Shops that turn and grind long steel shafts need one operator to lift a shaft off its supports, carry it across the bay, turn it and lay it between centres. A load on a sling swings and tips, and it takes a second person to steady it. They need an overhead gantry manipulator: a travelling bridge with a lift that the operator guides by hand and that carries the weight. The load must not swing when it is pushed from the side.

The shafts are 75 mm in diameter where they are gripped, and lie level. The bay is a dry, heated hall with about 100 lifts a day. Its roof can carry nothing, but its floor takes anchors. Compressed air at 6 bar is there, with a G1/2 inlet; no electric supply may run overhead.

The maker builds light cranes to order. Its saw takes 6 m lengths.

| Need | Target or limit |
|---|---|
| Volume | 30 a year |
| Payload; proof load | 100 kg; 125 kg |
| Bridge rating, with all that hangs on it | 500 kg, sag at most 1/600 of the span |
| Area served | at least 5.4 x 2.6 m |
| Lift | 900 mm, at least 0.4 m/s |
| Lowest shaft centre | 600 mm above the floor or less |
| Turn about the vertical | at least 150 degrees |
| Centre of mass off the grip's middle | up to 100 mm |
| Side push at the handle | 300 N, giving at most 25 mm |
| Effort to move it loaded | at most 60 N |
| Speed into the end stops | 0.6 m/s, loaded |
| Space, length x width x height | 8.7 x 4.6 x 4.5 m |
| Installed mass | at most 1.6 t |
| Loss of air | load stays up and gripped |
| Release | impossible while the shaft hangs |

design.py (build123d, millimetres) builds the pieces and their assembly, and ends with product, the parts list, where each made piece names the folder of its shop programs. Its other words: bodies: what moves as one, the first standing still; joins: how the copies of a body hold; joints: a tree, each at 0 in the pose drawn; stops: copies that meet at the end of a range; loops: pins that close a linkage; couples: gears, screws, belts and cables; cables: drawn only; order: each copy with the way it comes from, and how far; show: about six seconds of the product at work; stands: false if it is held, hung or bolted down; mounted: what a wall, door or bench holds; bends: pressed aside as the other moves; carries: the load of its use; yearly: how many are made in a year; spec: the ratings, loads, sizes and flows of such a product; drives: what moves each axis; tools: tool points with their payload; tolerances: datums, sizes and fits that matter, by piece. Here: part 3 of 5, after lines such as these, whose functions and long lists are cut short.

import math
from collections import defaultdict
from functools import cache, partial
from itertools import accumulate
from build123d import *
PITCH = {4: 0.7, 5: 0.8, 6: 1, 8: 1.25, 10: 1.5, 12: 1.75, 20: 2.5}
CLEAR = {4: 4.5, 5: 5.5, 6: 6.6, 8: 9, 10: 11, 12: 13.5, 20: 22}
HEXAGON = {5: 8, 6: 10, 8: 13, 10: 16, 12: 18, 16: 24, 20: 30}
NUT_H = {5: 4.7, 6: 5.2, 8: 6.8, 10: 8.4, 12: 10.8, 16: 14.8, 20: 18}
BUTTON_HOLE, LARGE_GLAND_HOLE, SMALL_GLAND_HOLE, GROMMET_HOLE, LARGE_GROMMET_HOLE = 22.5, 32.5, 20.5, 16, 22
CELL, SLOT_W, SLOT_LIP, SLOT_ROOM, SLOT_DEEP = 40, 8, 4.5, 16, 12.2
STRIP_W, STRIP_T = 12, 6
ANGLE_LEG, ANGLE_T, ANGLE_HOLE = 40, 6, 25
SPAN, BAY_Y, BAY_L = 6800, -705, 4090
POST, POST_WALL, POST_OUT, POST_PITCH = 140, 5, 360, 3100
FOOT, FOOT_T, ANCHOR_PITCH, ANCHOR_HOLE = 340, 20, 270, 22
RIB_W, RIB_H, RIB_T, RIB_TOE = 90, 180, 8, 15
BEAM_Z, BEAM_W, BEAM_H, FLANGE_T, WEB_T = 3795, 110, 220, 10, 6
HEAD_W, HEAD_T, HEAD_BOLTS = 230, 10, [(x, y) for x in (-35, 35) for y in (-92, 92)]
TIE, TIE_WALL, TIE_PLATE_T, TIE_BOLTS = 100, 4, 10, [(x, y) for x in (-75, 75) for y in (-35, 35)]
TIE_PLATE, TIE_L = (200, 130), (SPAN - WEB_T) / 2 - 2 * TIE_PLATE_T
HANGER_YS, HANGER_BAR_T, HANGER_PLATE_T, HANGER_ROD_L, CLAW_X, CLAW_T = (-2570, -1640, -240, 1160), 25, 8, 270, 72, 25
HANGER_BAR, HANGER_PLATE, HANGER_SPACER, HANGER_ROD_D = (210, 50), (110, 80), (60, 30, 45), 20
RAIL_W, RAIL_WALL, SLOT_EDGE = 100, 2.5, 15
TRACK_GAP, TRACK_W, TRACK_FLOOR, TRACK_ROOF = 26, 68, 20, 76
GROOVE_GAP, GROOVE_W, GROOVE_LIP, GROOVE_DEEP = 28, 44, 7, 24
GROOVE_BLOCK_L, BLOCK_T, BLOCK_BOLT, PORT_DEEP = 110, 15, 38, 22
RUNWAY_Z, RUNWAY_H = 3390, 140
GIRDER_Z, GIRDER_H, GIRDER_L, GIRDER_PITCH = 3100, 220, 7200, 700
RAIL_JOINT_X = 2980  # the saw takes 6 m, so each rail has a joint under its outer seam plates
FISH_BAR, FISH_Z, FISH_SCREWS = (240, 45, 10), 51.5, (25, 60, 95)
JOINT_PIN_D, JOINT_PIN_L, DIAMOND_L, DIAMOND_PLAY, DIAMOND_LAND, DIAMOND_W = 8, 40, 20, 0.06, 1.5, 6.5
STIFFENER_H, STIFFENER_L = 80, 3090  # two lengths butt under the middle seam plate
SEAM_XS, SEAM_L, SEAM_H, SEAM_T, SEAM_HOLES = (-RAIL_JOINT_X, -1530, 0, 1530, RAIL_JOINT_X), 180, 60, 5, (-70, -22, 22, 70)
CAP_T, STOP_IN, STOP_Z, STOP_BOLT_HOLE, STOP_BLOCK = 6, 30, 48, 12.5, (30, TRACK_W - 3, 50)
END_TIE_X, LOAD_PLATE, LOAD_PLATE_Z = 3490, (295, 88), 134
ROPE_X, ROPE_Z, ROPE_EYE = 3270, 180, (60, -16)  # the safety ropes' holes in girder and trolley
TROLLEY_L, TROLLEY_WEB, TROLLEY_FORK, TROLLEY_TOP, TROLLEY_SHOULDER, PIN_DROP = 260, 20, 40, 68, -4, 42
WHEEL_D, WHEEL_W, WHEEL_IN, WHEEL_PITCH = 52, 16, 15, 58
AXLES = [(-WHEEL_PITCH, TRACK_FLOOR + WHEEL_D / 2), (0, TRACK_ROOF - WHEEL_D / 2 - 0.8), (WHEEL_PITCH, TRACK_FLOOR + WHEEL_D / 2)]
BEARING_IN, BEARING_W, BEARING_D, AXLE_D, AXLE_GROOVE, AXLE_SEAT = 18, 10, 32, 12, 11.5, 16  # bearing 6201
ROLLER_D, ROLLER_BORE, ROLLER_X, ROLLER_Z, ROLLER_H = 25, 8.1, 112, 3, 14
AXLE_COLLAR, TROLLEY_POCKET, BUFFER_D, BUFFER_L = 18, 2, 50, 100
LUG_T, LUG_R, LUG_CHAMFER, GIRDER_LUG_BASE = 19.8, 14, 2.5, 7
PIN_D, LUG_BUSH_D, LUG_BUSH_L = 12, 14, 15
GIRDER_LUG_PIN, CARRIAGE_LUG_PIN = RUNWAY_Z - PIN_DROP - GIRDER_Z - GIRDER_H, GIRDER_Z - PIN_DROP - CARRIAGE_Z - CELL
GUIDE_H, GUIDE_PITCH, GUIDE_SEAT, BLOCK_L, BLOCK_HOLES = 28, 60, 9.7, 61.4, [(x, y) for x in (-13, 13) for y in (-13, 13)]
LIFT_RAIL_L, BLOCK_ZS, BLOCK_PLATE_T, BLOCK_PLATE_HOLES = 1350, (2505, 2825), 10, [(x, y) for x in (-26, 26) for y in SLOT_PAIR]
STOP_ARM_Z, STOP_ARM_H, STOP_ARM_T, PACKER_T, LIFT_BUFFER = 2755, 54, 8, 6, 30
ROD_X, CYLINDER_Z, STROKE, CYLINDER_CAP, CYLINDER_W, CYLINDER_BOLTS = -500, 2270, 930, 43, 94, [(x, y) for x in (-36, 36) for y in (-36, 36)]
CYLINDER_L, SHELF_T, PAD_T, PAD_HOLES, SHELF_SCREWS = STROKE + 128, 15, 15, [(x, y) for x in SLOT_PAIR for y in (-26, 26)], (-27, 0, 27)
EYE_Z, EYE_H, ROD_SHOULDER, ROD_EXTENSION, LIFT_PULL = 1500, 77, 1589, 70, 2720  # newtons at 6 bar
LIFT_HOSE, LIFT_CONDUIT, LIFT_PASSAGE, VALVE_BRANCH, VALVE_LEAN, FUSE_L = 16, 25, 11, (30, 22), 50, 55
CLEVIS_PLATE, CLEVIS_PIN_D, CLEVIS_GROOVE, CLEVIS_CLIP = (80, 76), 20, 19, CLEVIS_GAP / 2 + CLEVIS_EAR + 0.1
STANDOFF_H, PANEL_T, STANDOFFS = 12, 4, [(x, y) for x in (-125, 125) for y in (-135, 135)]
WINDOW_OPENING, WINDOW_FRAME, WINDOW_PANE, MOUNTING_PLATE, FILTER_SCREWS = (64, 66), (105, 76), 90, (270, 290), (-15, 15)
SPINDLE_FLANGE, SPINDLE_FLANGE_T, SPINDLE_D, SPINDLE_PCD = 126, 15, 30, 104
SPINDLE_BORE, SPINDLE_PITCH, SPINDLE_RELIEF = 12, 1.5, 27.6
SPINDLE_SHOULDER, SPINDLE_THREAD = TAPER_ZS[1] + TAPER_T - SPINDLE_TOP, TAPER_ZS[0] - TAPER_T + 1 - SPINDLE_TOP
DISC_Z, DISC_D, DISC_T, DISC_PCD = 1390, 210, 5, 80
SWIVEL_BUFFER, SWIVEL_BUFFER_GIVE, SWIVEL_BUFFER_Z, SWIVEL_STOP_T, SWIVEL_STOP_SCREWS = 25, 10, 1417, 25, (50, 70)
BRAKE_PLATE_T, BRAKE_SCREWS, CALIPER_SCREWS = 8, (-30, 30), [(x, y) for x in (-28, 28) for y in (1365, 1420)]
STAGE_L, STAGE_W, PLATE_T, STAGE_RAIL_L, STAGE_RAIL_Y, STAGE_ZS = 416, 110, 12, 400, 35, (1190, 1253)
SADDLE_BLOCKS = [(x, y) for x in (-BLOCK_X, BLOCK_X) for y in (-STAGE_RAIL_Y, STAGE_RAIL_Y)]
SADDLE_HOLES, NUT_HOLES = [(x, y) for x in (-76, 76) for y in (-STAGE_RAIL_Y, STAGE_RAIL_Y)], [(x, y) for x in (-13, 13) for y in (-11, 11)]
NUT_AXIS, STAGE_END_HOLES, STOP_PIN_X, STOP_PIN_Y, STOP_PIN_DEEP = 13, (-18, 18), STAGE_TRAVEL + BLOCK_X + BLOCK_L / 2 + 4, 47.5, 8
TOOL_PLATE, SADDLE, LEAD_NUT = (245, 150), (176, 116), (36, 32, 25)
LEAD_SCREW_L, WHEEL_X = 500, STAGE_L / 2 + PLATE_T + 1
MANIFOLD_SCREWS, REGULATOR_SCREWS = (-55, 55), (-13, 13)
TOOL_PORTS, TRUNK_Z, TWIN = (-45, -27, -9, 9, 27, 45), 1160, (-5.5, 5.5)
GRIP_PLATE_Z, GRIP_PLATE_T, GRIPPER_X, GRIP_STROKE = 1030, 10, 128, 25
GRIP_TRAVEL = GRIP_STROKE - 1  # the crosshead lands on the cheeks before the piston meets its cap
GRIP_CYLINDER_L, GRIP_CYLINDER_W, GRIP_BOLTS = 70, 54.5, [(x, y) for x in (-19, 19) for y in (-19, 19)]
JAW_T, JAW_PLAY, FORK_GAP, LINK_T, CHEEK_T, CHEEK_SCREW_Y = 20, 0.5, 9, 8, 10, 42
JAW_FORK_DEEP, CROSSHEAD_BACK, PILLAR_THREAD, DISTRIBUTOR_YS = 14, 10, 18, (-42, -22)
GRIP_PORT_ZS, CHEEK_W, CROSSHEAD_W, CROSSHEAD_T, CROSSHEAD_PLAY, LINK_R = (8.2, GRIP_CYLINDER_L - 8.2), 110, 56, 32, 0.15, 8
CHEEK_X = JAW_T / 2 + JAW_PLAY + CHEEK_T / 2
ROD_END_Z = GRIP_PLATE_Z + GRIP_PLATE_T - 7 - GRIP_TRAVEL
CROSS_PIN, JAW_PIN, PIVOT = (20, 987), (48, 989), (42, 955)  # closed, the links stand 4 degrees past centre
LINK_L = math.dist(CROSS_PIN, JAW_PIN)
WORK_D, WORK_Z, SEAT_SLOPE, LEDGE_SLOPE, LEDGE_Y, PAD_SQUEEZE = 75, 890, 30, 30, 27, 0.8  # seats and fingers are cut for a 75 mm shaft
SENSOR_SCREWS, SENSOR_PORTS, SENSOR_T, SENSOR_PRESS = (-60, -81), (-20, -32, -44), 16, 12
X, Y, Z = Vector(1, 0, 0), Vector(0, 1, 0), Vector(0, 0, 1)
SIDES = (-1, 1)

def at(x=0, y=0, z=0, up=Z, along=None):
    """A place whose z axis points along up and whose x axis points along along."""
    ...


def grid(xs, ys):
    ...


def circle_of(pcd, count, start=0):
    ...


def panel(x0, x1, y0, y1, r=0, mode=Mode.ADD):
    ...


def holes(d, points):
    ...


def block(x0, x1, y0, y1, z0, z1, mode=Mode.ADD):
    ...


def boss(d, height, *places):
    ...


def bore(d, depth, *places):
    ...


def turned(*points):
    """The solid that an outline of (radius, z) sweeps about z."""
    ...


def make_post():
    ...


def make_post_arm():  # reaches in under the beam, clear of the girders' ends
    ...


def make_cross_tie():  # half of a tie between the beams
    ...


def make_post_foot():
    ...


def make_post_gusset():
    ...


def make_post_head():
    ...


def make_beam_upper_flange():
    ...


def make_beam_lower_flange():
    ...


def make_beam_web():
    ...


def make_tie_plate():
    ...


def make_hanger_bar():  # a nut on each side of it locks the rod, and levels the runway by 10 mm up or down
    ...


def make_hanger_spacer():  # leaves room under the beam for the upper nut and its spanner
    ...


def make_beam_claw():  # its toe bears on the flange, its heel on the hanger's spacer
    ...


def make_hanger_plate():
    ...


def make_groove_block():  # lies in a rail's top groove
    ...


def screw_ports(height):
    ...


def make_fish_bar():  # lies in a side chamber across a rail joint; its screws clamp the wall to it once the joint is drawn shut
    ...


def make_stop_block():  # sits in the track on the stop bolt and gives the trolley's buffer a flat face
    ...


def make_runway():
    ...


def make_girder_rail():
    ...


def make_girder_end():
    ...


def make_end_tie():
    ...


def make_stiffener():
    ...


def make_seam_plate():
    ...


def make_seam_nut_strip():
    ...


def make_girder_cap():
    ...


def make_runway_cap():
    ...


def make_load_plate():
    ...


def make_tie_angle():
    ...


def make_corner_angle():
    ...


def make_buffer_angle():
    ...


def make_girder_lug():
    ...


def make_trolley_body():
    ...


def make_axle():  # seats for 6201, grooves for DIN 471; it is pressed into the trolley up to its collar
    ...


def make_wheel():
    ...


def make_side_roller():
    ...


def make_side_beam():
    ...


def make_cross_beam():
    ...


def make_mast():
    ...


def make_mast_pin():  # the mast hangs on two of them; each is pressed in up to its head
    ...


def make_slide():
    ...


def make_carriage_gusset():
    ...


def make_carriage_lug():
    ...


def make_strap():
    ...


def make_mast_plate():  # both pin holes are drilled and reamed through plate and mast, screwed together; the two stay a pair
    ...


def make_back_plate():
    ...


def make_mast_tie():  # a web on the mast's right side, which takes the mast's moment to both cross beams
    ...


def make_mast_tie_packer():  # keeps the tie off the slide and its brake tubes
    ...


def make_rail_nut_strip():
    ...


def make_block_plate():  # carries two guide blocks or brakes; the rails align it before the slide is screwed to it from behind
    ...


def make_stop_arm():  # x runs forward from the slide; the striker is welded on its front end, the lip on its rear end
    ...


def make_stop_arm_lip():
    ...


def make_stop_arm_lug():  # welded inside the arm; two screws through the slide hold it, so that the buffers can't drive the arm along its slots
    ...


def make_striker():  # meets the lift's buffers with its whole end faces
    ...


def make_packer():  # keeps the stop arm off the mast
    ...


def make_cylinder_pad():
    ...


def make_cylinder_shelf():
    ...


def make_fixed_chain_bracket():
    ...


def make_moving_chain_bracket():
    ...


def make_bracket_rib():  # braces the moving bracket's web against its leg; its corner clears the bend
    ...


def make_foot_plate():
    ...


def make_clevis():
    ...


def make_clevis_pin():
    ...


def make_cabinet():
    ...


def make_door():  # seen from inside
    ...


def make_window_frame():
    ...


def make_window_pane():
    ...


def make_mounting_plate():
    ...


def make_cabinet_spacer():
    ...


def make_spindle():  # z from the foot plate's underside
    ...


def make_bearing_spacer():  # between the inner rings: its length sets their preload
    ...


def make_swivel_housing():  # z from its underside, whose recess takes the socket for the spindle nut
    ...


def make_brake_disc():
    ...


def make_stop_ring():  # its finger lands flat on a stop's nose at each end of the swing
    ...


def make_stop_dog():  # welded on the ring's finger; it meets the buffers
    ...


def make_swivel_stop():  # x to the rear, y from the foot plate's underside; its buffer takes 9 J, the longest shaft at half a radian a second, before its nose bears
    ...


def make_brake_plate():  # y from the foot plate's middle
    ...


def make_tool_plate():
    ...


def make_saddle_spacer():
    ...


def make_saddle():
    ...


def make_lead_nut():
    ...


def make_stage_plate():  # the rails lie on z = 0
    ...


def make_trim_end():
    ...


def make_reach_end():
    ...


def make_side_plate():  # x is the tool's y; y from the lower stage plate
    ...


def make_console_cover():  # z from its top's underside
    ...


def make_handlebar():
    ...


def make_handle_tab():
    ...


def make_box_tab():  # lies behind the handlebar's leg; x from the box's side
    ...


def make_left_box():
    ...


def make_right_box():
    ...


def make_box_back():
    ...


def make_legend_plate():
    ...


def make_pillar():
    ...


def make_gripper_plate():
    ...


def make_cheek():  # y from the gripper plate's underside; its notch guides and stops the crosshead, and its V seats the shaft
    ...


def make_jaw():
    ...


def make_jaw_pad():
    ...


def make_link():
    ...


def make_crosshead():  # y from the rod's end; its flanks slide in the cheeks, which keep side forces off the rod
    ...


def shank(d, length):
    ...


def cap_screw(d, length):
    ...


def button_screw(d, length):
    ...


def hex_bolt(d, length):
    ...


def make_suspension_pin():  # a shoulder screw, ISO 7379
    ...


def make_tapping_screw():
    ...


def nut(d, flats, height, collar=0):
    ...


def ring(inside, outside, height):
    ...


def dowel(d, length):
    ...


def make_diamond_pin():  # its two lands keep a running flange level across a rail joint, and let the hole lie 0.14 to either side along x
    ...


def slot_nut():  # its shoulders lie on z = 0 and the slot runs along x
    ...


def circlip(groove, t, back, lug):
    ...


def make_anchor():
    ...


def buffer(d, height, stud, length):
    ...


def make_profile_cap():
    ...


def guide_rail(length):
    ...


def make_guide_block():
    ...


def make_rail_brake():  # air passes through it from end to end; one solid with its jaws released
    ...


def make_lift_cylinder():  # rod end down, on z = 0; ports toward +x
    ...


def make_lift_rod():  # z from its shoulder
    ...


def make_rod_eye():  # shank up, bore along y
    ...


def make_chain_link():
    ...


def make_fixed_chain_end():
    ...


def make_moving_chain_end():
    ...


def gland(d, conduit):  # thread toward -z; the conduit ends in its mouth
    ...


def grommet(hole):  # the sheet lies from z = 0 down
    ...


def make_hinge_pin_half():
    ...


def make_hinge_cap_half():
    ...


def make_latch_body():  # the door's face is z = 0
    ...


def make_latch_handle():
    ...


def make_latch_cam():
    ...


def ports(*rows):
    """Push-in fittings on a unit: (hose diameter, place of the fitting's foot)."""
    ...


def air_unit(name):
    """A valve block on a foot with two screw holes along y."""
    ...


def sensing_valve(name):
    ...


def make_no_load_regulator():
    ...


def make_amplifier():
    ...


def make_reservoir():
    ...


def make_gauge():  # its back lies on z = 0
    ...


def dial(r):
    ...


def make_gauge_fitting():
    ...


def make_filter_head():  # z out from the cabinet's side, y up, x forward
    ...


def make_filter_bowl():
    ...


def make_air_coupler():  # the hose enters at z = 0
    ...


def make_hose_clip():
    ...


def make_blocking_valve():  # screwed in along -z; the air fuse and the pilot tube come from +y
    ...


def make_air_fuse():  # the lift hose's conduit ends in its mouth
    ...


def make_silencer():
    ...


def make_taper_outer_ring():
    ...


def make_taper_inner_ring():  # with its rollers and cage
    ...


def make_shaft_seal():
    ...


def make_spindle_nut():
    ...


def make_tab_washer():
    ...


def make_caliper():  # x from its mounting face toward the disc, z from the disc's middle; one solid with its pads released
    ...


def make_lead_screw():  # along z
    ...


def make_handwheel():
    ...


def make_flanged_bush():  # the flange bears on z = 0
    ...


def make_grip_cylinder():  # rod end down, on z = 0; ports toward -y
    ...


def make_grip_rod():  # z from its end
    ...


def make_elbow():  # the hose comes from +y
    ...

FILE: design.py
def make_jaw_sensor():  # slides into the cylinder's slot
    with BuildPart() as sensor:
        block(-2.6, 2.6, -14, 14, -5, 0)
        block(-11, 11, -14, 14, 0, 14)
        ports(*[(4, at(x, 14, 7, Y)) for x in TWIN])
    return sensor.part


def make_part_sensor():  # z out from a cheek, y from the gripper plate's underside; the seated shaft leaves its plunger 4 mm of stroke
    low, tip = -88, WORK_Z + WORK_D / 2 - SENSOR_PRESS - GRIP_PLATE_Z
    with BuildPart() as sensor:
        block(-10, 10, low, -10, 0, SENSOR_T)
        add(at(0, low, SENSOR_T / 2, -Y) * turned((0, 0), (6, 0), (6, 8), (4, 8), (4, low - tip - 2), (2, low - tip), (0, low - tip)))
        bore(CLEAR[4], SENSOR_T, *[at(0, y, SENSOR_T) for y in SENSOR_SCREWS])
        ports(*[(4, at(-10, y, SENSOR_T / 2, -X)) for y in SENSOR_PORTS])
    return sensor.part


def operator(head):
    """The front part of a 22 mm panel valve."""
    with BuildPart() as piece:
        boss(22, 14, at(up=-Z))
        boss(29, 6, at())
        add(head)
    return piece.part


def make_push_button():
    with BuildPart() as head:
        add(turned((0, 6), (11.5, 6), (11.5, 10), (10.5, 11), (0, 11)))
        with BuildSketch():  # a guard against chance presses
            Circle(18)
            holes(28, [(0, 0)])
            panel(-20, 20, -20, -2, mode=Mode.SUBTRACT)
        extrude(amount=16)
    return operator(head.part)


def make_selector():
    with BuildPart() as head:
        boss(32, 6, at(0, 0, 6))
        block(-5, 5, -17, 17, 12, 27)
    return operator(head.part)


def make_stop_button():
    return operator(turned((0, 6), (11, 6), (11, 18), (20, 18), (20, 26), (15, 32), (0, 34)))


def make_panel_valve():  # clamps the panel at z = 0
    with BuildPart() as valve:
        block(-14, 14, -15, 15, 0, 34)
        bore(22, 14, at(up=-Z))
        block(-11, 11, -12, 0, 34, 46)
        ports(*[(4, at(x, 0, 40, Y)) for x in TWIN])
    return valve.part


REGULATOR_PORTS = [at(s * 20, 0, 22, s * X, s * Z) for s in SIDES]


def make_load_regulator():  # z out from the console's front, y up
    with BuildPart() as unit:
        block(-20, 20, -20, 20, 0, 42)
        boss(42, 6, at(0, 20, 22, Y))
        boss(26, 62, at(0, 20, 22, Y))
        boss(12, 6, at(0, 0, 42))
        add(Pos(0, 0, 48) * turned((0, 0), (20, 0), (20, 16), (16.7, 16), (16.7, 14.1), (17.5, 14.1), (17.5, 13), (0, 13)))
        bore(9.73, 6, *REGULATOR_PORTS)
        bore(4, 10, *[at(x, 0, 0, -Z) for x in REGULATOR_SCREWS])
    return unit.part


def make_tool_manifold():  # hangs under the console's top
    with BuildPart() as unit:
        block(-62, 62, -10, 10, 0, 22)
        bore(4, 10, *[at(x, 0, 0, -Z) for x in MANIFOLD_SCREWS])
        ports(*[(4, at(x, 0, 22)) for x in TOOL_PORTS])
    return unit.part


# ---------------------------------------------------------------- parts list

SHAPES, PIECES = {}, {}
STEEL, STRONG_STEEL, SHEET_STEEL, STAINLESS, ALLOY, EXTRUSION = "mild steel S235", "structural steel S355", "steel DC01", "stainless steel 304", "aluminium 6061-T6", "aluminium 6063-T6"
WHITE, GREY, ZINC, SILVER = "white paint", "#aeb4b8 paint", "zinc steel", "aluminium"


def thread(d, place, depth, male=False, pitch=None):
    """A thread that runs from a place down its z axis."""
    ends = [[round(v, 3) for v in (place * Pos(0, 0, z)).position] for z in (0, -depth)]
    return {"male": male, "d": d, "pitch": pitch or PITCH[d], "from": ends[0], "to": ends[1]}


def made(material, finish, *makers, **more):
    for make in makers:
        folder = make.__name__.removeprefix("make_")
        name = folder.replace("_", " ").capitalize()
        SHAPES[name], PIECES[name] = make, {"folder": folder, "material": material, "finish": finish, **more}


def bought(name, what, make, material=None, finish=None, grams=None, threads=None, **more):
    given = {"material": material, "finish": finish, "grams": grams, "threads": threads}
    SHAPES[name], PIECES[name] = make, {"bought": what, **{k: v for k, v in given.items() if v}, **more}
    return name


def fastener(d, length, kind="Screw"):
    standard, make, finish = {"Screw": ("ISO4762", cap_screw, "blackened steel"), "Button screw": ("ISO7380", button_screw, ZINC),
                              "Bolt": ("ISO4017", hex_bolt, ZINC)}[kind]
    return bought(f"{kind} M{d}x{length}", f"{standard} M{d}x{length}", partial(make, d, length), finish=finish)


def pin(d, length):
    return bought(f"Dowel {d}x{length}", f"hardened dowel pin DIN 6325, {d} x {length}, m6", partial(dowel, d, length), "bearing steel", "ground steel", round(0.00616 * d * d * length))


made(STEEL, WHITE, make_post, make_post_arm, make_post_foot, make_post_gusset, make_post_head, make_cross_tie, make_tie_plate, make_beam_upper_flange, make_beam_lower_flange, make_beam_web,
     make_handlebar, make_handle_tab, make_box_tab, make_striker, make_stop_arm_lip, make_fixed_chain_bracket, make_moving_chain_bracket, make_bracket_rib)
made(STEEL, ZINC, make_hanger_bar, make_beam_claw, make_hanger_plate, make_seam_plate, make_seam_nut_strip, make_rail_nut_strip, make_girder_lug, make_link, make_crosshead, make_clevis,
     make_fish_bar, make_buffer_angle, make_hanger_spacer, make_block_plate)
made(STEEL, ZINC, make_groove_block, threads=[thread(d, at(x, 0, BLOCK_T), BLOCK_T) for d, x in ((12, -BLOCK_BOLT), (HANGER_ROD_D, 0), (12, BLOCK_BOLT))])
made(STRONG_STEEL, "black paint", make_jaw)
made(STRONG_STEEL, WHITE, make_stop_arm)
made(STRONG_STEEL, ZINC, make_stop_ring, make_stop_dog, make_swivel_stop)
made(EXTRUSION, SILVER, make_runway, make_girder_rail, make_girder_end, make_end_tie, make_stiffener, make_side_beam, make_cross_beam, make_mast, make_slide,
     make_tie_angle, make_corner_angle)
made(ALLOY, SILVER, make_girder_cap, make_runway_cap, make_load_plate, make_trolley_body, make_carriage_gusset, make_carriage_lug, make_strap, make_mast_plate, make_back_plate, make_mast_tie,
     make_stop_block, make_packer, make_cylinder_pad, make_cylinder_shelf, make_foot_plate, make_cabinet_spacer, make_brake_plate, make_tool_plate, make_saddle_spacer, make_saddle,
     make_stage_plate, make_trim_end, make_reach_end, make_side_plate, make_pillar, make_gripper_plate, make_cheek)
made("steel C45", "blackened steel", make_axle, make_clevis_pin, make_bearing_spacer, make_mast_pin)
made("steel C45", "nickel", make_swivel_housing)
made("alloy steel 42CrMo4", "nickel", make_spindle, threads=[thread(SPINDLE_D, at(0, 0, SPINDLE_THREAD), 12, True, SPINDLE_PITCH)])
made(STAINLESS, "stainless steel", make_brake_disc)
made("acetal (POM)", "#ece6c8 plastic", make_wheel, make_side_roller)
made(SHEET_STEEL, GREY, make_cabinet, make_door)
made(SHEET_STEEL, "#dcdedc paint", make_console_cover, make_left_box, make_right_box, make_box_back)
made(SHEET_STEEL, "#d6d23a paint", make_window_frame)
made("galvanised steel DX51D", ZINC, make_mounting_plate)
made("acrylic", "#30343a plastic", make_window_pane)
made("acrylic", "black plastic", make_legend_plate)
made("brass C360", "brass", make_lead_nut, threads=[thread(12, at(LEAD_NUT[0] / 2, 0, NUT_AXIS, X), LEAD_NUT[0])])
made("rubber NBR", "black rubber", make_jaw_pad)
made(ALLOY, SILVER, make_mast_tie_packer)
made(STRONG_STEEL, WHITE, make_stop_arm_lug)

bought("Nut M5", "ISO4032 M5", partial(nut, 5, HEXAGON[5], NUT_H[5]))
bought("Nut M12", "ISO4032 M12", partial(nut, 12, HEXAGON[12], NUT_H[12]))
bought("Nut M20", "ISO4032 M20", partial(nut, 20, HEXAGON[20], NUT_H[20]))
for d in (6, 8, 10, 12):
    bought(f"Lock nut M{d}", f"ISO7040 M{d}", partial(nut, d, HEXAGON[d], NUT_H[d], 0.3 * d))
bought("Washer M5", "ISO7089 M5", partial(ring, 5.3, 10, 1))
bought("Large washer M8", "large washer 8.4 x 24 x 2", partial(ring, 8.4, 24, 2), "steel", ZINC, 6)
bought("Washer M10", "ISO7089 M10", partial(ring, 10.5, 20, 2))
bought("Suspension pin", "ISO 7379 fitted screw, ground shank 12 x 40, thread M10, class 12.9", make_suspension_pin, "alloy steel 12.9", "ground steel", 58, [thread(10, at(0, 0, -TROLLEY_FORK - 3), 13, True)])
bought("Diamond pin", "hardened diamond locating pin 8 x 40, shank m6, relieved over 20", make_diamond_pin, "bearing steel", "ground steel", 13)
bought("Rod nut", "ISO4035 M20x1.5", partial(nut, 20, HEXAGON[20], 10))

bought("Hanger rod", f"ROD M{HANGER_ROD_D}x{HANGER_ROD_L}", partial(shank, HANGER_ROD_D, HANGER_ROD_L))  # class 8.8; 125 MPa of bending when the bridge meets its stops
bought("Tapping screw", "TAPPING 2.9x9.5", make_tapping_screw)
bought("Standoff", f"STANDOFF M4x{STANDOFF_H}", partial(ring, 4, 7.1, STANDOFF_H))
bought("Anchor", "resin anchor M16 with washer and nut", make_anchor, "steel", ZINC, 130)
bought("Slot nut", "T-slot nut for profile, slot 8, M8, drop-in with ball, steel", slot_nut, "mild steel", ZINC, 12.6, [thread(8, at(0, 0, 1.2), 7.6)])
bought("Profile cap", "end cap for profile 40 x 80", make_profile_cap, "PA6", "black plastic", 12)
bought("Wheel bearing inner ring", "BEARING 6201", partial(ring, AXLE_D, 18.4, BEARING_W))
bought("Wheel bearing outer ring", "BEARING 6201", partial(ring, 18.6, BEARING_D, BEARING_W))
bought("Circlip 12", "shaft circlip DIN 471 12 x 1", partial(circlip, AXLE_GROOVE, 1, 1.8, 3.3), "spring steel", "blackened steel", 0.5, flexible=True)
bought("Circlip 20", "shaft circlip DIN 471 20 x 1.2", partial(circlip, CLEVIS_GROOVE, 1.2, 2.6, 4), "spring steel", "blackened steel", 1.3, flexible=True)
bought("Trolley buffer", "cellular polyurethane crane buffer with stud 50 x 100, M10 x 25", partial(buffer, BUFFER_D, BUFFER_L, 10, 25), "TPU", "#d8d2b0 plastic", 150, [thread(10, at(), 25, True)])
bought("Swivel buffer", "polyurethane buffer with stud 25 x 25, M6 x 18", partial(buffer, SWIVEL_BUFFER, SWIVEL_BUFFER, 6, 18), "TPU", "#d8d2b0 plastic", 22, [thread(6, at(), 18, True)])
bought("Lift buffer", "polyurethane buffer with stud 40 x 30, M8 x 10", partial(buffer, 40, LIFT_BUFFER, 8, 10), "TPU", "#d6d23a plastic", 55, [thread(8, at(), 10, True)])
BLOCK_THREADS = [thread(4, at(x, y, GUIDE_H), 5) for x, y in BLOCK_HOLES]
for use, length in (("Lift", LIFT_RAIL_L), ("Stage", STAGE_RAIL_L)):
    what = f"profile rail and carriage 15, standard, {length} long, 11.4 kN"
    bought(f"{use} rail", what, partial(guide_rail, length), "bearing steel", "ground steel", round(1.45 * length))
    bought(f"{use} block", what, make_guide_block, "bearing steel", "ground steel", 180, BLOCK_THREADS)
bought("Rail brake", "narrow clamping element for profile rail 15, spring applied, air released at 4 bar, 550 N", make_rail_brake, "steel", "nickel", 400, BLOCK_THREADS)
G18, G14, G38, G12 = ({"d": d, "pitch": pitch} for d, pitch in ((9.73, 0.907), (13.16, 1.337), (16.66, 1.337), (20.96, 1.814)))
what = "low-friction tie-rod air cylinder 80 x 930, cushioned, rod 70 longer, 2721 N pull at 6 bar"
bought("Lift cylinder", what, make_lift_cylinder, "aluminium", SILVER, 7400,
       [thread(10, at(x, y, z, up), 16) for x, y in CYLINDER_BOLTS for z, up in ((0, -Z), (CYLINDER_L, Z))]
       + [thread(place=at(CYLINDER_W / 2, 0, z, X), depth=12, **G38) for z in (CYLINDER_CAP / 2, CYLINDER_L - CYLINDER_CAP / 2)])
bought("Lift rod", what, make_lift_rod, "steel", "chrome", 4900, [thread(20, at(), 40, True, 1.5)])
bought("Rod eye", "piston rod eye with spherical bearing, M20 x 1.5, bore 20, 42 kN", make_rod_eye, "steel", ZINC, 380, [thread(20, at(0, 0, EYE_H), 33, pitch=1.5)])
what = "covered drag chain 28 x 78 inside, R100, pitch 50, with end brackets"
bought("Chain link", what, make_chain_link, "PA6", "black plastic", 50)
bought("Fixed chain end", what, make_fixed_chain_end, "PA6", "black plastic", 38)
bought("Moving chain end", what, make_moving_chain_end, "PA6", "black plastic", 60)
for size, d, conduit in (("Large", 32, 30), ("Hose", 32, LIFT_CONDUIT), ("Small", 20, 18)):
    bought(f"{size} gland", f"conduit gland M{d} x 1.5 for {conduit} mm conduit", partial(gland, d, conduit), "PA6", "black plastic", d, [thread(d, at(), 12, True, 1.5)])
for size, d in (("Large", 32), ("Small", 20)):
    bought(f"{size} gland nut", f"hex lock nut M{d}x1.5", partial(nut, d, d + 4, 4), "brass", "nickel", d // 3, [thread(d, at(0, 0, 4), 4, pitch=1.5)])
for name, hole in (("Grommet", GROMMET_HOLE), ("Large grommet", LARGE_GROMMET_HOLE)):
    bought(name, f"rubber grommet {hole} x {hole - 4} for 1.5 sheet", partial(grommet, hole), "rubber", "black rubber", 1)
bought("Hinge pin half", "weld-on lift-off cabinet hinge, 10 across, 40 long", make_hinge_pin_half, "mild steel", GREY, 13)
bought("Hinge cap half", "weld-on lift-off cabinet hinge, 10 across, 40 long", make_hinge_cap_half, "mild steel", GREY, 8)
what = "quarter-turn cabinet latch with lever handle"
bought("Latch body", what, make_latch_body, "zinc", "chrome", 70, [thread(22, at(), 18, True, 1)])
bought("Latch handle", what, make_latch_handle, "zinc", "chrome", 60, [thread(6, at(0, 0, -22.3, -Z), 12)])
bought("Latch nut", "hex lock nut M22x1", partial(nut, 22, 26, 2.5), "brass", "nickel", 5, [thread(22, at(0, 0, 2.5), 2.5, pitch=1)])
bought("Latch cam", "latch cam 36, for an 8 mm square", make_latch_cam, "mild steel", ZINC, 17)
bought("Manifold", "air manifold with inlet check valve, 6 push-in ports, 10 bar", partial(air_unit, "Manifold"), "aluminium", "#3a62a8 paint", 260)
bought("Supply monitor", "adjustable pressure sequence valve 3/2, G1/8, set to 4.5 bar", partial(sensing_valve, "Supply monitor"), "aluminium", SILVER, 190)
bought("Reservoir", "pilot air reservoir 0.2 l, 10 bar, with one-way flow control", make_reservoir, "stainless steel", "stainless steel", 340)
bought("No-load regulator", "precision air regulator G1/8, 0.1 to 8 bar", make_no_load_regulator, "aluminium", "#c9ccd0 paint", 300)
bought("Amplifier", "pilot-operated air regulator (volume booster) G1/2, 1:1, 3000 l/min, full-flow relief", make_amplifier, "aluminium", "#c9ccd0 paint", 750, [thread(place=at(0, 0, 140), depth=13, **G14)])
bought("Pilot valve", "air-piloted valve 3/2, G1/2, normally open, spring return, with exhaust throttle", partial(air_unit, "Pilot valve"), "aluminium", SILVER, 360)
bought("Interlock valve", "adjustable differential pressure valve 3/2, G1/8, set to 0.1 bar", partial(sensing_valve, "Interlock valve"), "aluminium", SILVER, 220)
bought("Load valve", "air-piloted valve 3/2, G1/8, two pilots, stays in place", partial(air_unit, "Load valve"), "aluminium", SILVER, 160)
bought("Shuttle valve", "air shuttle valve (OR), 4 mm tube", partial(air_unit, "Shuttle valve"), "aluminium", SILVER, 40)
bought("Grip valve", "air-piloted valve 5/2, G1/8, two pilots, stays in place", partial(air_unit, "Grip valve"), "aluminium", SILVER, 170)
what = "panel air gauge 52, 0 to 10 bar, G1/4"
bought("Gauge", what, make_gauge, "steel", "#50555a paint", 85, [thread(place=at(), depth=13, male=True, **G14)])
bought("Gauge dial", what, partial(dial, 22.5), "aluminium", WHITE, 5)
bought("Gauge fitting", "push-in fitting G1/4 female, 4 mm tube", make_gauge_fitting, "brass", "nickel", 22, [thread(place=at(up=-Z), depth=13, **G14)])
what = "air filter regulator G1/4, 5 um, 0.5 to 8.5 bar, with gauge and bracket"
bought("Filter head", what, make_filter_head, "aluminium", "black paint", 330, [thread(5, at(x, 0, 0, -Z), 10) for x in FILTER_SCREWS] + [thread(36, at(0, -25, 33, -Y), 10, pitch=1.5)])
bought("Filter bowl", what, make_filter_bowl, "aluminium", "#8a8d94 paint", 190, [thread(36, at(0, 0, 9), 9, True, 1.5)])
bought("Filter dial", what, partial(dial, 15), "aluminium", WHITE, 3)
bought("Air coupler", "air inlet G1/2 with lockable shut-off valve, 10 mm tube", make_air_coupler, "brass", "brass", 240, [thread(place=at(0, 0, 76), depth=14, **G12)])
bought("Hose clip", "hose clip 10 mm, M8 eye", make_hose_clip, "steel", ZINC, 12)
bought("Blocking valve", "pilot-operated blocking valve G3/8", make_blocking_valve, "brass", "nickel", 130,
       [thread(place=at(), depth=10, male=True, **G38), thread(place=at(0, *VALVE_BRANCH, Y), depth=11, **G38)])
bought("Air fuse", "hose-burst valve G3/8, shuts at 900 l/min, 16 mm tube", make_air_fuse, "aluminium", "black paint", 55, [thread(place=at(), depth=10, male=True, **G38)])
bought("Silencer", "sintered air silencer G3/8", make_silencer, "brass", "brass", 25, [thread(place=at(), depth=10, male=True, **G38)])
bought("Taper outer ring", "taper roller bearing 32006, 30 x 55 x 17", make_taper_outer_ring, "bearing steel", "ground steel", 56)
bought("Taper inner ring", "taper roller bearing 32006, 30 x 55 x 17", make_taper_inner_ring, "bearing steel", "ground steel", 114)
bought("Shaft seal", "rotary shaft seal 40 x 62 x 7, type A, nbr", make_shaft_seal, "rubber NBR", "black rubber", 18)
bought("Tab washer", "tab washer MB6 for a bearing nut", make_tab_washer, "steel", ZINC, 8)
bought("Spindle nut", "slotted bearing nut KM6, M30 x 1.5", make_spindle_nut, "steel", ZINC, 43, [thread(30, at(0, 0, 7), 7, pitch=1.5)])
bought("Caliper", "caliper brake for a 5 mm disc, spring applied, air released at 4 bar, 60 N m", make_caliper, "aluminium", "#dcdedc paint", 1500,
       [thread(6, at(0, y, z - DISC_Z - DISC_T / 2, -X), 12) for y, z in CALIPER_SCREWS])
bought("Lead screw", "lead screw M12 x 1.75, 500 long, ends machined to order: 10 mm with flats", make_lead_screw, "stainless steel", "stainless steel", 370,
       [thread(12, at(0, 0, STAGE_L / 2 - 1.1), STAGE_L - 2.2, True)] + [thread(5, at(0, 0, s * LEAD_SCREW_L / 2, s * Z), 14) for s in SIDES])
bought("Handwheel", "disc handwheel 75 with revolving handle, 10 mm bore with flat", make_handwheel, "bakelite", "black plastic", 95)
bought("Wheel washer", "large washer 5.3 x 25 x 2", partial(ring, 5.3, 25, 2), "steel", ZINC, 7)
bought("Flanged bush", "flanged plain bush 10 x 12 x 10, flange 18, plastic", make_flanged_bush, "acetal", "#d8d2b0 plastic", 0.6)
bought("Pivot bush", "wrapped composite bush 10 x 12 x 20", partial(ring, 10.04, 12, JAW_T), "steel", "bronze", 5)
bought("Lug bush", "wrapped composite bush 12 x 14 x 15", partial(ring, PIN_D + 0.04, LUG_BUSH_D, LUG_BUSH_L), "steel", "bronze", 4.5)
bought("Link bush", "wrapped composite bush 8 x 10 x 8", partial(ring, 8.04, 10, LINK_T), "steel", "bronze", 1.6)
what = "compact air cylinder 40 x 25, inside thread M8, 754 N at 6 bar"
bought("Grip cylinder", what, make_grip_cylinder, "aluminium", "#a9a7ad paint", 391,
       [thread(place=at(0, -GRIP_CYLINDER_W / 2, z, -Y), depth=6, **G18) for z in GRIP_PORT_ZS])
bought("Grip rod", what, make_grip_rod, "stainless steel", "stainless steel", 52, [thread(8, at(up=-Z), 14)])
bought("Elbow", "push-in elbow with one-way flow control G1/8, 4 mm tube", make_elbow, "brass", "nickel", 14, [thread(place=at(), depth=5.5, male=True, **G18)])
bought("Regulator elbow", "push-in elbow G1/8, 4 mm tube", make_elbow, "brass", "nickel", 14, [thread(place=at(), depth=5.5, male=True, **G18)])
bought("Distributor", "air distributor block, one gallery, 3 push-in ports for 4 mm tube", partial(air_unit, "Distributor"), "aluminium", SILVER, 35)
bought("Jaw sensor", "pneumatic cylinder switch 3/2 with slot clamp", make_jaw_sensor, "PA6", "black plastic", 14)
bought("Part sensor", "pneumatic plunger valve 5/2, changes over at 2 of its 16 mm stroke", make_part_sensor, "aluminium", SILVER, 70)
NECK = [thread(22, at(), 14, True, 1)]
bought("Push button", "push button head 22 mm, momentary, with guard", make_push_button, "zinc", "#d9dcdf plastic", 35, NECK)
bought("Selector", "selector head 22 mm, 2 positions", make_selector, "PA6", "black plastic", 25, NECK)
bought("Stop button", "emergency stop head 22 mm, 40 mm mushroom, twist release", make_stop_button, "PA6", "#d8283c plastic", 35, NECK)
bought("Panel valve", "pneumatic panel valve 3/2 for 22 mm heads, two push-in ports for 4 mm tube", make_panel_valve, "PA6", "#3c4046 plastic", 45, [thread(22, at(up=-Z), 14, pitch=1)])
what = "precision air regulator G1/8, 0.1 to 8 bar, with gauge"
bought("Load regulator", what, make_load_regulator, "aluminium", "black paint", 280,
       [thread(4, at(x, 0, 0, -Z), 10) for x in REGULATOR_SCREWS] + [thread(place=port, depth=6, **G18) for port in REGULATOR_PORTS])
bought("Load dial", what, partial(dial, 17.5), "aluminium", WHITE, 3)
bought("Tool manifold", "air distributor block, one gallery, 6 push-in ports for 4 mm tube", make_tool_manifold, "aluminium", "#3a62a8 paint", 140, [thread(4, at(x, 0, 0, -Z), 10) for x in MANIFOLD_SCREWS])

# ---------------------------------------------------------------- where each copy goes, in the order of assembly

# Screws are class 8.8; those above the floor frame that have no lock nut go in with medium threadlocker.
PLACES, BODIES, GROUPS, JOINS, JOINTS, LOOPS, COUPLES, STOPS, BENDS, DRIVES = defaultdict(list), defaultdict(list, frame=[]), [], [], [], [], [], [], [], []


def listed(vector):
    return [round(v, 4) + 0.0 for v in vector]


class Job:
    """A sub-assembly. Places and directions are given in its own frame."""

    def __init__(self, name, body, origin=Location()):
        self.name, self.body, self.origin, self.steps = name, body, origin, []

    def point(self, x, y, z):
        return listed((self.origin * Pos(x, y, z)).position)

    def way(self, vector):
        return listed((self.origin * Pos(vector)).position - self.origin.position)

    def step(self, way=None, travel=60):
        self.steps.append({"put": [], **({"from": self.way(way), "travel": travel} if way else {})})
        return self.steps[-1]

    def path(self, *moves):
        """Gives the last step several straight moves, from its place outward."""
        self.steps[-1] = {"put": self.steps[-1]["put"], "path": [self.way(move) for move in moves]}

    def also(self, piece, place, step=None, body=None):
        """Adds a copy to a step, by default the last one."""
        PLACES[piece].append(self.origin * place)
        name = f"{piece}-{len(PLACES[piece])}"
        BODIES[body or self.body].append(name)
        (step or self.steps[-1])["put"].append(name)
        return name

    def put(self, piece, place, way=None, travel=60, body=None):
        return self.also(piece, place, self.step(way, travel), body)

    def each(self, piece, places, travel=60, sense=1, body=None):
        """Copies that go in along their own z axis, one step for each direction."""
        steps, names = {}, []
        for place in places:
            way = Plane(place).z_dir * sense
            key = tuple(listed(way))
            steps[key] = steps.get(key) or self.step(way, travel)
            names.append(self.also(piece, place, steps[key], body))
        return names

    def screws(self, d, length, places, kind="Screw", body=None):
        return self.each(fastener(d, length, kind), places, length + 5, body=body)

    def slot_screws(self, nuts, clamp, places):
        """M8 screws through a part of this thickness into slot nuts, which are fed into their profile at the step nuts. Each place's x axis runs along the slot."""
        for place in places:
            self.also("Slot nut", place * Pos(0, 0, -clamp - SLOT_LIP), nuts)
        return self.screws(8, min(n for n in (14, 16, 18, 20, 25, 40, 65) if n >= clamp + 10), places)

    def bolts(self, length, grip, places, locked=False):
        names = self.screws(12, length, places, "Bolt")
        self.each("Lock nut M12" if locked else "Nut M12", [place * at(0, 0, -grip, -Z) for place in places], length - grip + 5)
        return names

    def add(self, job, way=None, travel=100):
        GROUPS.append({"group": job.name, "steps": [step for step in job.steps if step["put"]]})
        self.step(way, travel)["put"].append("@" + job.name)

    def joint(self, name, kind, on, moves, point, axis, limits=None, **more):
        JOINTS.append({"name": name, "type": kind, "on": on, "moves": moves, "at": self.point(*point), "axis": self.way(axis), **({"range": limits} if limits else {}), **more})


def join(how, first, *others):
    JOINS.extend([first, other, how] for other in others)


def stops(joint, *ends):
    STOPS.extend({"joint": joint, "at": value, "between": [a, b]} for value, a, b in ends)


def slotted(name, body, piece, place, length):
    """A profile with the nuts in its slots, as a job and the step that feeds them in."""
    job = Job(name, body)
    job.copy = job.put(piece, place)
    return job, job.step(Plane(place).z_dir, length + 20)


def corner(x, y, z, first, second):
    """The place of an angle whose legs point along first and second."""
    return at(x, y, z, first.cross(second), first)


def first_leg(place, heights):
    return [place * at(ANGLE_HOLE, ANGLE_T, z, Y, X) for z in heights]


def second_leg(place, heights):
    return [place * at(ANGLE_T, ANGLE_HOLE, z, X, Y) for z in heights]


def fit_gland(job, size, place, wall, piece=None):
    job.each(piece or f"{size} gland", [place], 20)
    job.each(f"{size} gland nut", [place * at(0, 0, -wall, -Z)], 11)


def bushed_lug(piece, body, place, pin):
    job = Job(f"{piece.lower()} {len(PLACES[piece]) + 1}", body, place)
    join("press", job.put(piece, at()), job.put("Lug bush", at(0, -LUG_BUSH_L / 2, pin, Y), Y, 25))
    return job


def build_frame(site):
    for side in SIDES:
        for end in SIDES:
            post = Job(f"post {side} {end}", "frame", at(side * (SPAN / 2 + POST_OUT), BAY_Y + end * POST_PITCH / 2, 0, along=-side * X))
            foot, tube = post.put("Post foot", at()), post.put("Post", at(0, 0, FOOT_T), Z)
            join("weld", foot, tube)
            for turn in (Rot(0, 0, 90 * k) for k in range(4)):
                join("weld", post.put("Post gusset", turn * at(POST / 2, RIB_T / 2, FOOT_T, -Y), Plane(turn).x_dir, 120), foot, tube)
            arm = post.put("Post arm", at(POST / 2, 0, BEAM_Z - HEAD_T - POST / 2, X), X)
            join("weld", tube, arm)
            join("weld", post.put("Post head", at(0, 0, BEAM_Z - HEAD_T), Z), tube, arm)
            site.add(post, Z if site.steps else None)
            site.each("Anchor", [post.origin * at(x, y, 0) for x, y in circle_of(ANCHOR_PITCH * math.sqrt(2), 4, 45)])
    for side in SIDES:
        beam = Job(f"beam {side}", "frame", at(side * SPAN / 2, BAY_Y, BEAM_Z, along=Y))
        lower, web = beam.put("Beam lower flange", at()), beam.put("Beam web", at(0, WEB_T / 2, BEAM_H / 2, -Y), Z)
        join("weld", web, lower, beam.put("Beam upper flange", at(0, 0, BEAM_H - FLANGE_T), Z))
        site.add(beam, Z)
        site.bolts(35, FLANGE_T + HEAD_T, [beam.origin * at(s * POST_PITCH / 2 + y, x, FLANGE_T) for s in SIDES for x, y in HEAD_BOLTS])
    for end in SIDES:
        y, z = BAY_Y + end * POST_PITCH / 2, BEAM_Z + BEAM_H / 2
        for side in SIDES:
            tie = Job(f"cross tie {end} {side}", "frame", at(0, y, z, side * X))
            join("weld", tie.put("Cross tie", at(0, 0, TIE_PLATE_T)), tie.put("Tie plate", at(), -Z), tie.put("Tie plate", at(0, 0, TIE_PLATE_T + TIE_L), Z))
            site.add(tie, end * Y, 700)
            site.bolts(30, TIE_PLATE_T + WEB_T, [tie.origin * at(u, v, TIE_PLATE_T + TIE_L, -Z) for u, v in TIE_BOLTS])
        site.bolts(35, 2 * TIE_PLATE_T, [at(TIE_PLATE_T, y + u, z + v, X) for u, v in TIE_BOLTS])


def hang_runway(site, side):
    runway = Job(f"runway {side}", "frame", at(side * SPAN / 2, BAY_Y, RUNWAY_Z, along=Y))
    runway.put("Runway", at())
    xs, bar, low = [y - BAY_Y for y in HANGER_YS], BEAM_Z - RUNWAY_Z - HANGER_SPACER[2] - HANGER_BAR_T, RUNWAY_H - GROOVE_LIP - BLOCK_T
    runway.step(X, BAY_L)
    for x in xs:
        runway.also("Groove block", at(x, 0, low))
    runway.each("Hanger plate", [at(x, 0, RUNWAY_H) for x in xs])
    runway.each("Hanger rod", [at(x, 0, low + HANGER_ROD_L) for x in xs])
    runway.each("Nut M20", [at(x, 0, z) for x in xs for z in (RUNWAY_H + HANGER_PLATE_T, bar - NUT_H[20])], HANGER_ROD_L)
    runway.each("Hanger bar", [at(x, 0, bar, along=Y) for x in xs])
    runway.each("Nut M20", [at(x, 0, bar + HANGER_BAR_T) for x in xs])
    clamps = {s: Job("", "frame", runway.origin) for s in SIDES}
    for s, clamp in clamps.items():
        spacers, claws = clamp.step(s * Y), clamp.step(s * Y)
        for x in xs:
            clamp.also("Hanger spacer", at(x, s * CLAW_X, bar + HANGER_BAR_T, along=Y), spacers)
            clamp.also("Beam claw", at(x - s * CLAW_T / 2, s * CLAW_X, BEAM_Z - RUNWAY_Z, s * X, s * Y), claws)
        clamp.screws(12, 120, [at(x, s * CLAW_X, bar, -Z) for x in xs], "Bolt")
    runway.steps += clamps[side].steps  # the inner claws go up with the runway and hook over the beam's flange
    site.add(runway)
    site.path(X * -side * 30, -Z * 100)
    site.steps += clamps[-side].steps
    return runway


def build_trolley(body, origin):
    trolley = Job(f"trolley {len(PLACES['Trolley body']) + 1}", body, origin)
    frame = trolley.put("Trolley body", at(up=-Y))
    for s in SIDES:
        name = f"side roller {len(PLACES['Side roller']) + 1}"
        trolley.put("Side roller", at(s * ROLLER_X, 0, ROLLER_Z + 0.2), s * X, 40, name)
        join("press", frame, trolley.put(pin(8, 40), at(s * ROLLER_X, 0, -8), -Z, 50))
        trolley.joint(name, "hinge", body, name, (s * ROLLER_X, 0, ROLLER_Z), Z)
    axles = trolley.each("Axle", [at(x, 0, z, -Y) for x, z in AXLES], 50)
    join("press", frame, *axles)
    for (x, z), axle in zip(AXLES, axles):
        for s in SIDES:
            name = f"wheel {len(PLACES['Wheel']) + 1}"
            wheel = Job(name, name, origin * at(x, 0, z, s * Y))
            tyre = wheel.put("Wheel", at(0, 0, WHEEL_IN))
            join("snap", tyre, wheel.put("Wheel bearing outer ring", at(0, 0, BEARING_IN), Z, 20))
            wheel.also("Wheel bearing inner ring", at(0, 0, BEARING_IN), body=body)
            trolley.add(wheel, s * Y, 25)
            trolley.joint(name, "hinge", body, name, (x, s * (BEARING_IN + BEARING_W / 2), z), Y)
    trolley.each("Circlip 12", [at(x, s * (BEARING_IN + BEARING_W), z, s * Y) for x, z in AXLES for s in SIDES], 10)
    trolley.buffers = trolley.each("Trolley buffer", [at(s * TROLLEY_L / 2, 0, STOP_Z, s * X) for s in SIDES], 25)
    return trolley


def close_rail(site, rail_job, cap, height, length):
    """Stop blocks and end caps at both ends of a rail; gives the blocks."""
    site.body, ends = rail_job.body, [rail_job.origin * at(s * length / 2, 0, 0, s * X, s * Y) for s in SIDES]
    blocks = [site.put("Stop block", rail_job.origin * at(s * (length / 2 - STOP_IN), 0, TRACK_FLOOR), Plane(end).z_dir) for s, end in zip(SIDES, ends)]
    site.bolts(120, RAIL_W, [rail_job.origin * at(s * (length / 2 - STOP_IN), -RAIL_W / 2, STOP_Z, -Y) for s in SIDES], locked=True)
    site.each(cap, ends)
    site.screws(8, 25, [end * at(x, y, CAP_T) for end in ends for x, y in screw_ports(height)])
    return blocks


def build_girder(side):
    girder = Job(f"girder {side}", "bridge", at(0, side * GIRDER_PITCH / 2, GIRDER_Z))
    rail_copy = girder.put("Girder rail", at())

    def screw_bars(s, half):
        girder.screws(8, 12, [at(s * (RAIL_JOINT_X + half * x), e * RAIL_W / 2, FISH_Z, e * Y) for x in FISH_SCREWS for e in SIDES], "Button screw")

    for s in SIDES:
        for piece, (y, z) in zip((pin(JOINT_PIN_D, JOINT_PIN_L), "Diamond pin"), screw_ports(GIRDER_H)):  # the diamond pin's lands point up and down
            join("press", rail_copy, girder.put(piece, at(s * (RAIL_JOINT_X - JOINT_PIN_L / 2), y, z, s * X), s * X, 30))
        for e in SIDES:
            girder.put("Fish bar", at(s * RAIL_JOINT_X, e * (RAIL_W / 2 - RAIL_WALL), FISH_Z, e * Y), s * X, FISH_BAR[0])
        screw_bars(s, -1)
        end = girder.put("Girder end", at(along=s * X), s * X, FISH_BAR[0])
        screw_bars(s, 1)
        join("press", end, *girder.each("Flanged bush", [at(s * ROPE_X, e * RAIL_W / 2, ROPE_Z, e * Y) for e in SIDES], 15))
        girder.put("Stiffener", at(s * STIFFENER_L / 2, 0, GIRDER_H), Z)
    girder.nuts = girder.step(X, GIRDER_L + 20)
    seams = [at(x, s * RAIL_W / 2, GIRDER_H, s * Y) for x in SEAM_XS for s in SIDES]
    for seam, y in grid(seams, (-SLOT_EDGE, SLOT_EDGE)):
        girder.also("Seam nut strip", seam * Pos(0, y, -SLOT_LIP - STRIP_T))
    girder.each("Seam plate", seams)
    girder.screws(6, 16, [seam * Pos(x, y, SEAM_T) for seam in seams for x, y in grid(SEAM_HOLES, (-SLOT_EDGE, SLOT_EDGE))], "Button screw")
    join("glue", rail_copy, girder.put("Load plate", at(0, -RAIL_W / 2, LOAD_PLATE_Z, -Y), -Y))
    for s in SIDES:
        place = at(s * SPAN / 2, 0, GIRDER_H, along=Y)
        girder.put("Groove block", at(s * SPAN / 2, 0, GIRDER_H - GROOVE_LIP - BLOCK_T), s * X, 280)
        girder.add(bushed_lug("Girder lug", "bridge", girder.origin * place, GIRDER_LUG_PIN), Z, 60)
        girder.screws(12, 30, [place * at(0, y, GIRDER_LUG_BASE) for y in (-BLOCK_BOLT, BLOCK_BOLT)], "Bolt")
    return girder


def build_bridge():
    bridge, girders = Job("bridge", "bridge"), {side: build_girder(side) for side in SIDES}
    fitting, inner = Job("", "bridge"), (GIRDER_PITCH - RAIL_W) / 2
    ties = {}
    for end in SIDES:
        ties[end] = tie = Job(f"end tie {end}", "bridge")
        tie.put("End tie", at(end * END_TIE_X, 0, GIRDER_Z, along=Y))
        nuts = tie.step(Y, GIRDER_PITCH)
        for side, z in grid(SIDES, (SLOT_EDGE, GIRDER_H - SLOT_EDGE)):
            place = corner(end * (END_TIE_X - RAIL_W / 2), side * inner, GIRDER_Z + z, -end * X, -side * Y)
            tie.put("Tie angle", place, -end * X)
            tie.slot_screws(nuts, ANGLE_T, second_leg(place, [0]))
            fitting.slot_screws(girders[side].nuts, ANGLE_T, first_leg(place, [0]))
    bridge.add(girders[1])
    for tie in ties.values():
        bridge.add(tie, -Y)
    bridge.add(girders[-1], -Y)
    bridge.steps += fitting.steps
    return bridge, girders


def build_gripper(side, name, head):
    """One pair of jaws under the gripper plate, with its cylinder above. The fingers' ledges close to 54 mm under the shaft and press it into the cheeks' V,
    so it needs no friction: 100 kg puts 490 N on each ledge and 1150 N on each link. Past centre, that force holds the crosshead on its stop without air."""
    x, top, rod = side * GRIPPER_X, GRIP_PLATE_Z + GRIP_PLATE_T, f"{name} rod"
    barrel = head.put("Grip cylinder", at(x, 0, top), Z)
    rod_copy = head.also("Grip rod", at(x, 0, ROD_END_Z), body=rod)
    seats = [at(x + u, v, top + GRIP_CYLINDER_L) for u, v in GRIP_BOLTS]
    head.each("Washer M5", seats, 10)
    head.screws(5, 80, [seat * Pos(0, 0, 1) for seat in seats])
    head.joint(name, "slide", head.body, rod, (x, 0, top), Z, [0, GRIP_TRAVEL])
    DRIVES.append({"joint": name, "by": [barrel, rod_copy], "rated": 686, "peak": 754, "speed": 50})  # opening and closing at 6 bar
    jaws = Job(f"{name} jaws", head.body, head.origin * Pos(x, 0, 0))
    cross = jaws.put("Crosshead", at(-CROSSHEAD_T / 2, 0, ROD_END_Z, X), body=rod)
    for s, hand in zip(SIDES, ("front", "rear")):
        link_name, jaw_name = f"{name} {hand} link", f"{name} {hand} jaw"
        link = Job(link_name, link_name, jaws.origin * at(0, s * CROSS_PIN[0], CROSS_PIN[1], s * X, Vector(0, s * (JAW_PIN[0] - CROSS_PIN[0]), JAW_PIN[1] - CROSS_PIN[1])))
        join("press", link.put("Link", at(0, 0, -LINK_T / 2)), *link.each("Link bush", [at(u, 0, -LINK_T / 2) for u in (0, LINK_L)], 12))
        jaws.add(link, -Z, 30)
        join("press", cross, jaws.put(pin(8, CROSSHEAD_T), at(-CROSSHEAD_T / 2, s * CROSS_PIN[0], CROSS_PIN[1], X), X, 40, rod))
        jaw = Job(jaw_name, jaw_name, jaws.origin * at(-s * JAW_T / 2, s * PIVOT[0], PIVOT[1], s * X, s * Y))
        lever = jaw.put("Jaw", at())
        join("press", lever, jaw.put("Pivot bush", at(), Z, 25))
        join("glue", lever, jaw.put("Jaw pad", at(), -X, 30))
        jaws.add(jaw, s * Y, 40)
        join("press", lever, jaws.put(pin(8, 20), at(-s * JAW_T / 2, s * JAW_PIN[0], JAW_PIN[1], s * X), s * X, 25, jaw_name))
        jaws.joint(link_name, "hinge", rod, link_name, (0, s * CROSS_PIN[0], CROSS_PIN[1]), X)
        jaws.joint(jaw_name, "hinge", head.body, jaw_name, (0, s * PIVOT[0], PIVOT[1]), X)
        LOOPS.append({"between": [link_name, jaw_name], "at": jaws.point(0, s * JAW_PIN[0], JAW_PIN[1]), "axis": jaws.way(X)})
    cheeks = [jaws.put("Cheek", at(s * CHEEK_X - CHEEK_T / 2, 0, GRIP_PLATE_Z, X), s * X, 20) for s in SIDES]
    for pivot in jaws.each(pin(10, 40), [at(-20, s * PIVOT[0], PIVOT[1], X) for s in SIDES], 45):
        join("press", pivot, *cheeks)
    stops(name, (0, cross, cheeks[0]))
    head.add(jaws, -Z, 60)
    head.screws(5, 20, [at(x + u, v, top) for u, v in grid((-CHEEK_X, CHEEK_X), (-CHEEK_SCREW_Y, CHEEK_SCREW_Y))])
    head.screws(8, 16, [at(x, 0, ROD_END_Z - CROSSHEAD_BACK, -Z)], body=rod)
    head.each("Elbow", [at(x, -GRIP_CYLINDER_W / 2, top + z, -Y, side * Z + lean * X) for z, lean in zip(GRIP_PORT_ZS, (1, 0))], 12)
    join("clamp", barrel, head.put("Jaw sensor", at(x - side * GRIP_CYLINDER_W / 2, 0, top + 22, -side * X, -side * Y), Z, 70))


def build_saddle(name, body, place, nut_on_blocks_side):
    """A saddle with its four blocks and lead nut; the place lies on the rails' seat."""
    saddle = Job(name, body, place)
    saddle.put("Saddle", at(0, 0, GUIDE_H))
    saddle.blocks = saddle.each("Stage block", [at(x, y, 0) for x, y in SADDLE_BLOCKS], 30, -1)
    saddle.screws(4, 16, [at(u + x, v + y, GUIDE_H + PLATE_T) for u, v in SADDLE_BLOCKS for x, y in BLOCK_HOLES])
    seat = at(0, 0, GUIDE_H, -Z) if nut_on_blocks_side else at(0, 0, GUIDE_H + PLATE_T)
    saddle.nut, = saddle.each("Lead nut", [seat], 30)
    saddle.screws(5, 20, [seat * at(x, y, -PLATE_T, -Z) for x, y in NUT_HOLES])
    return saddle
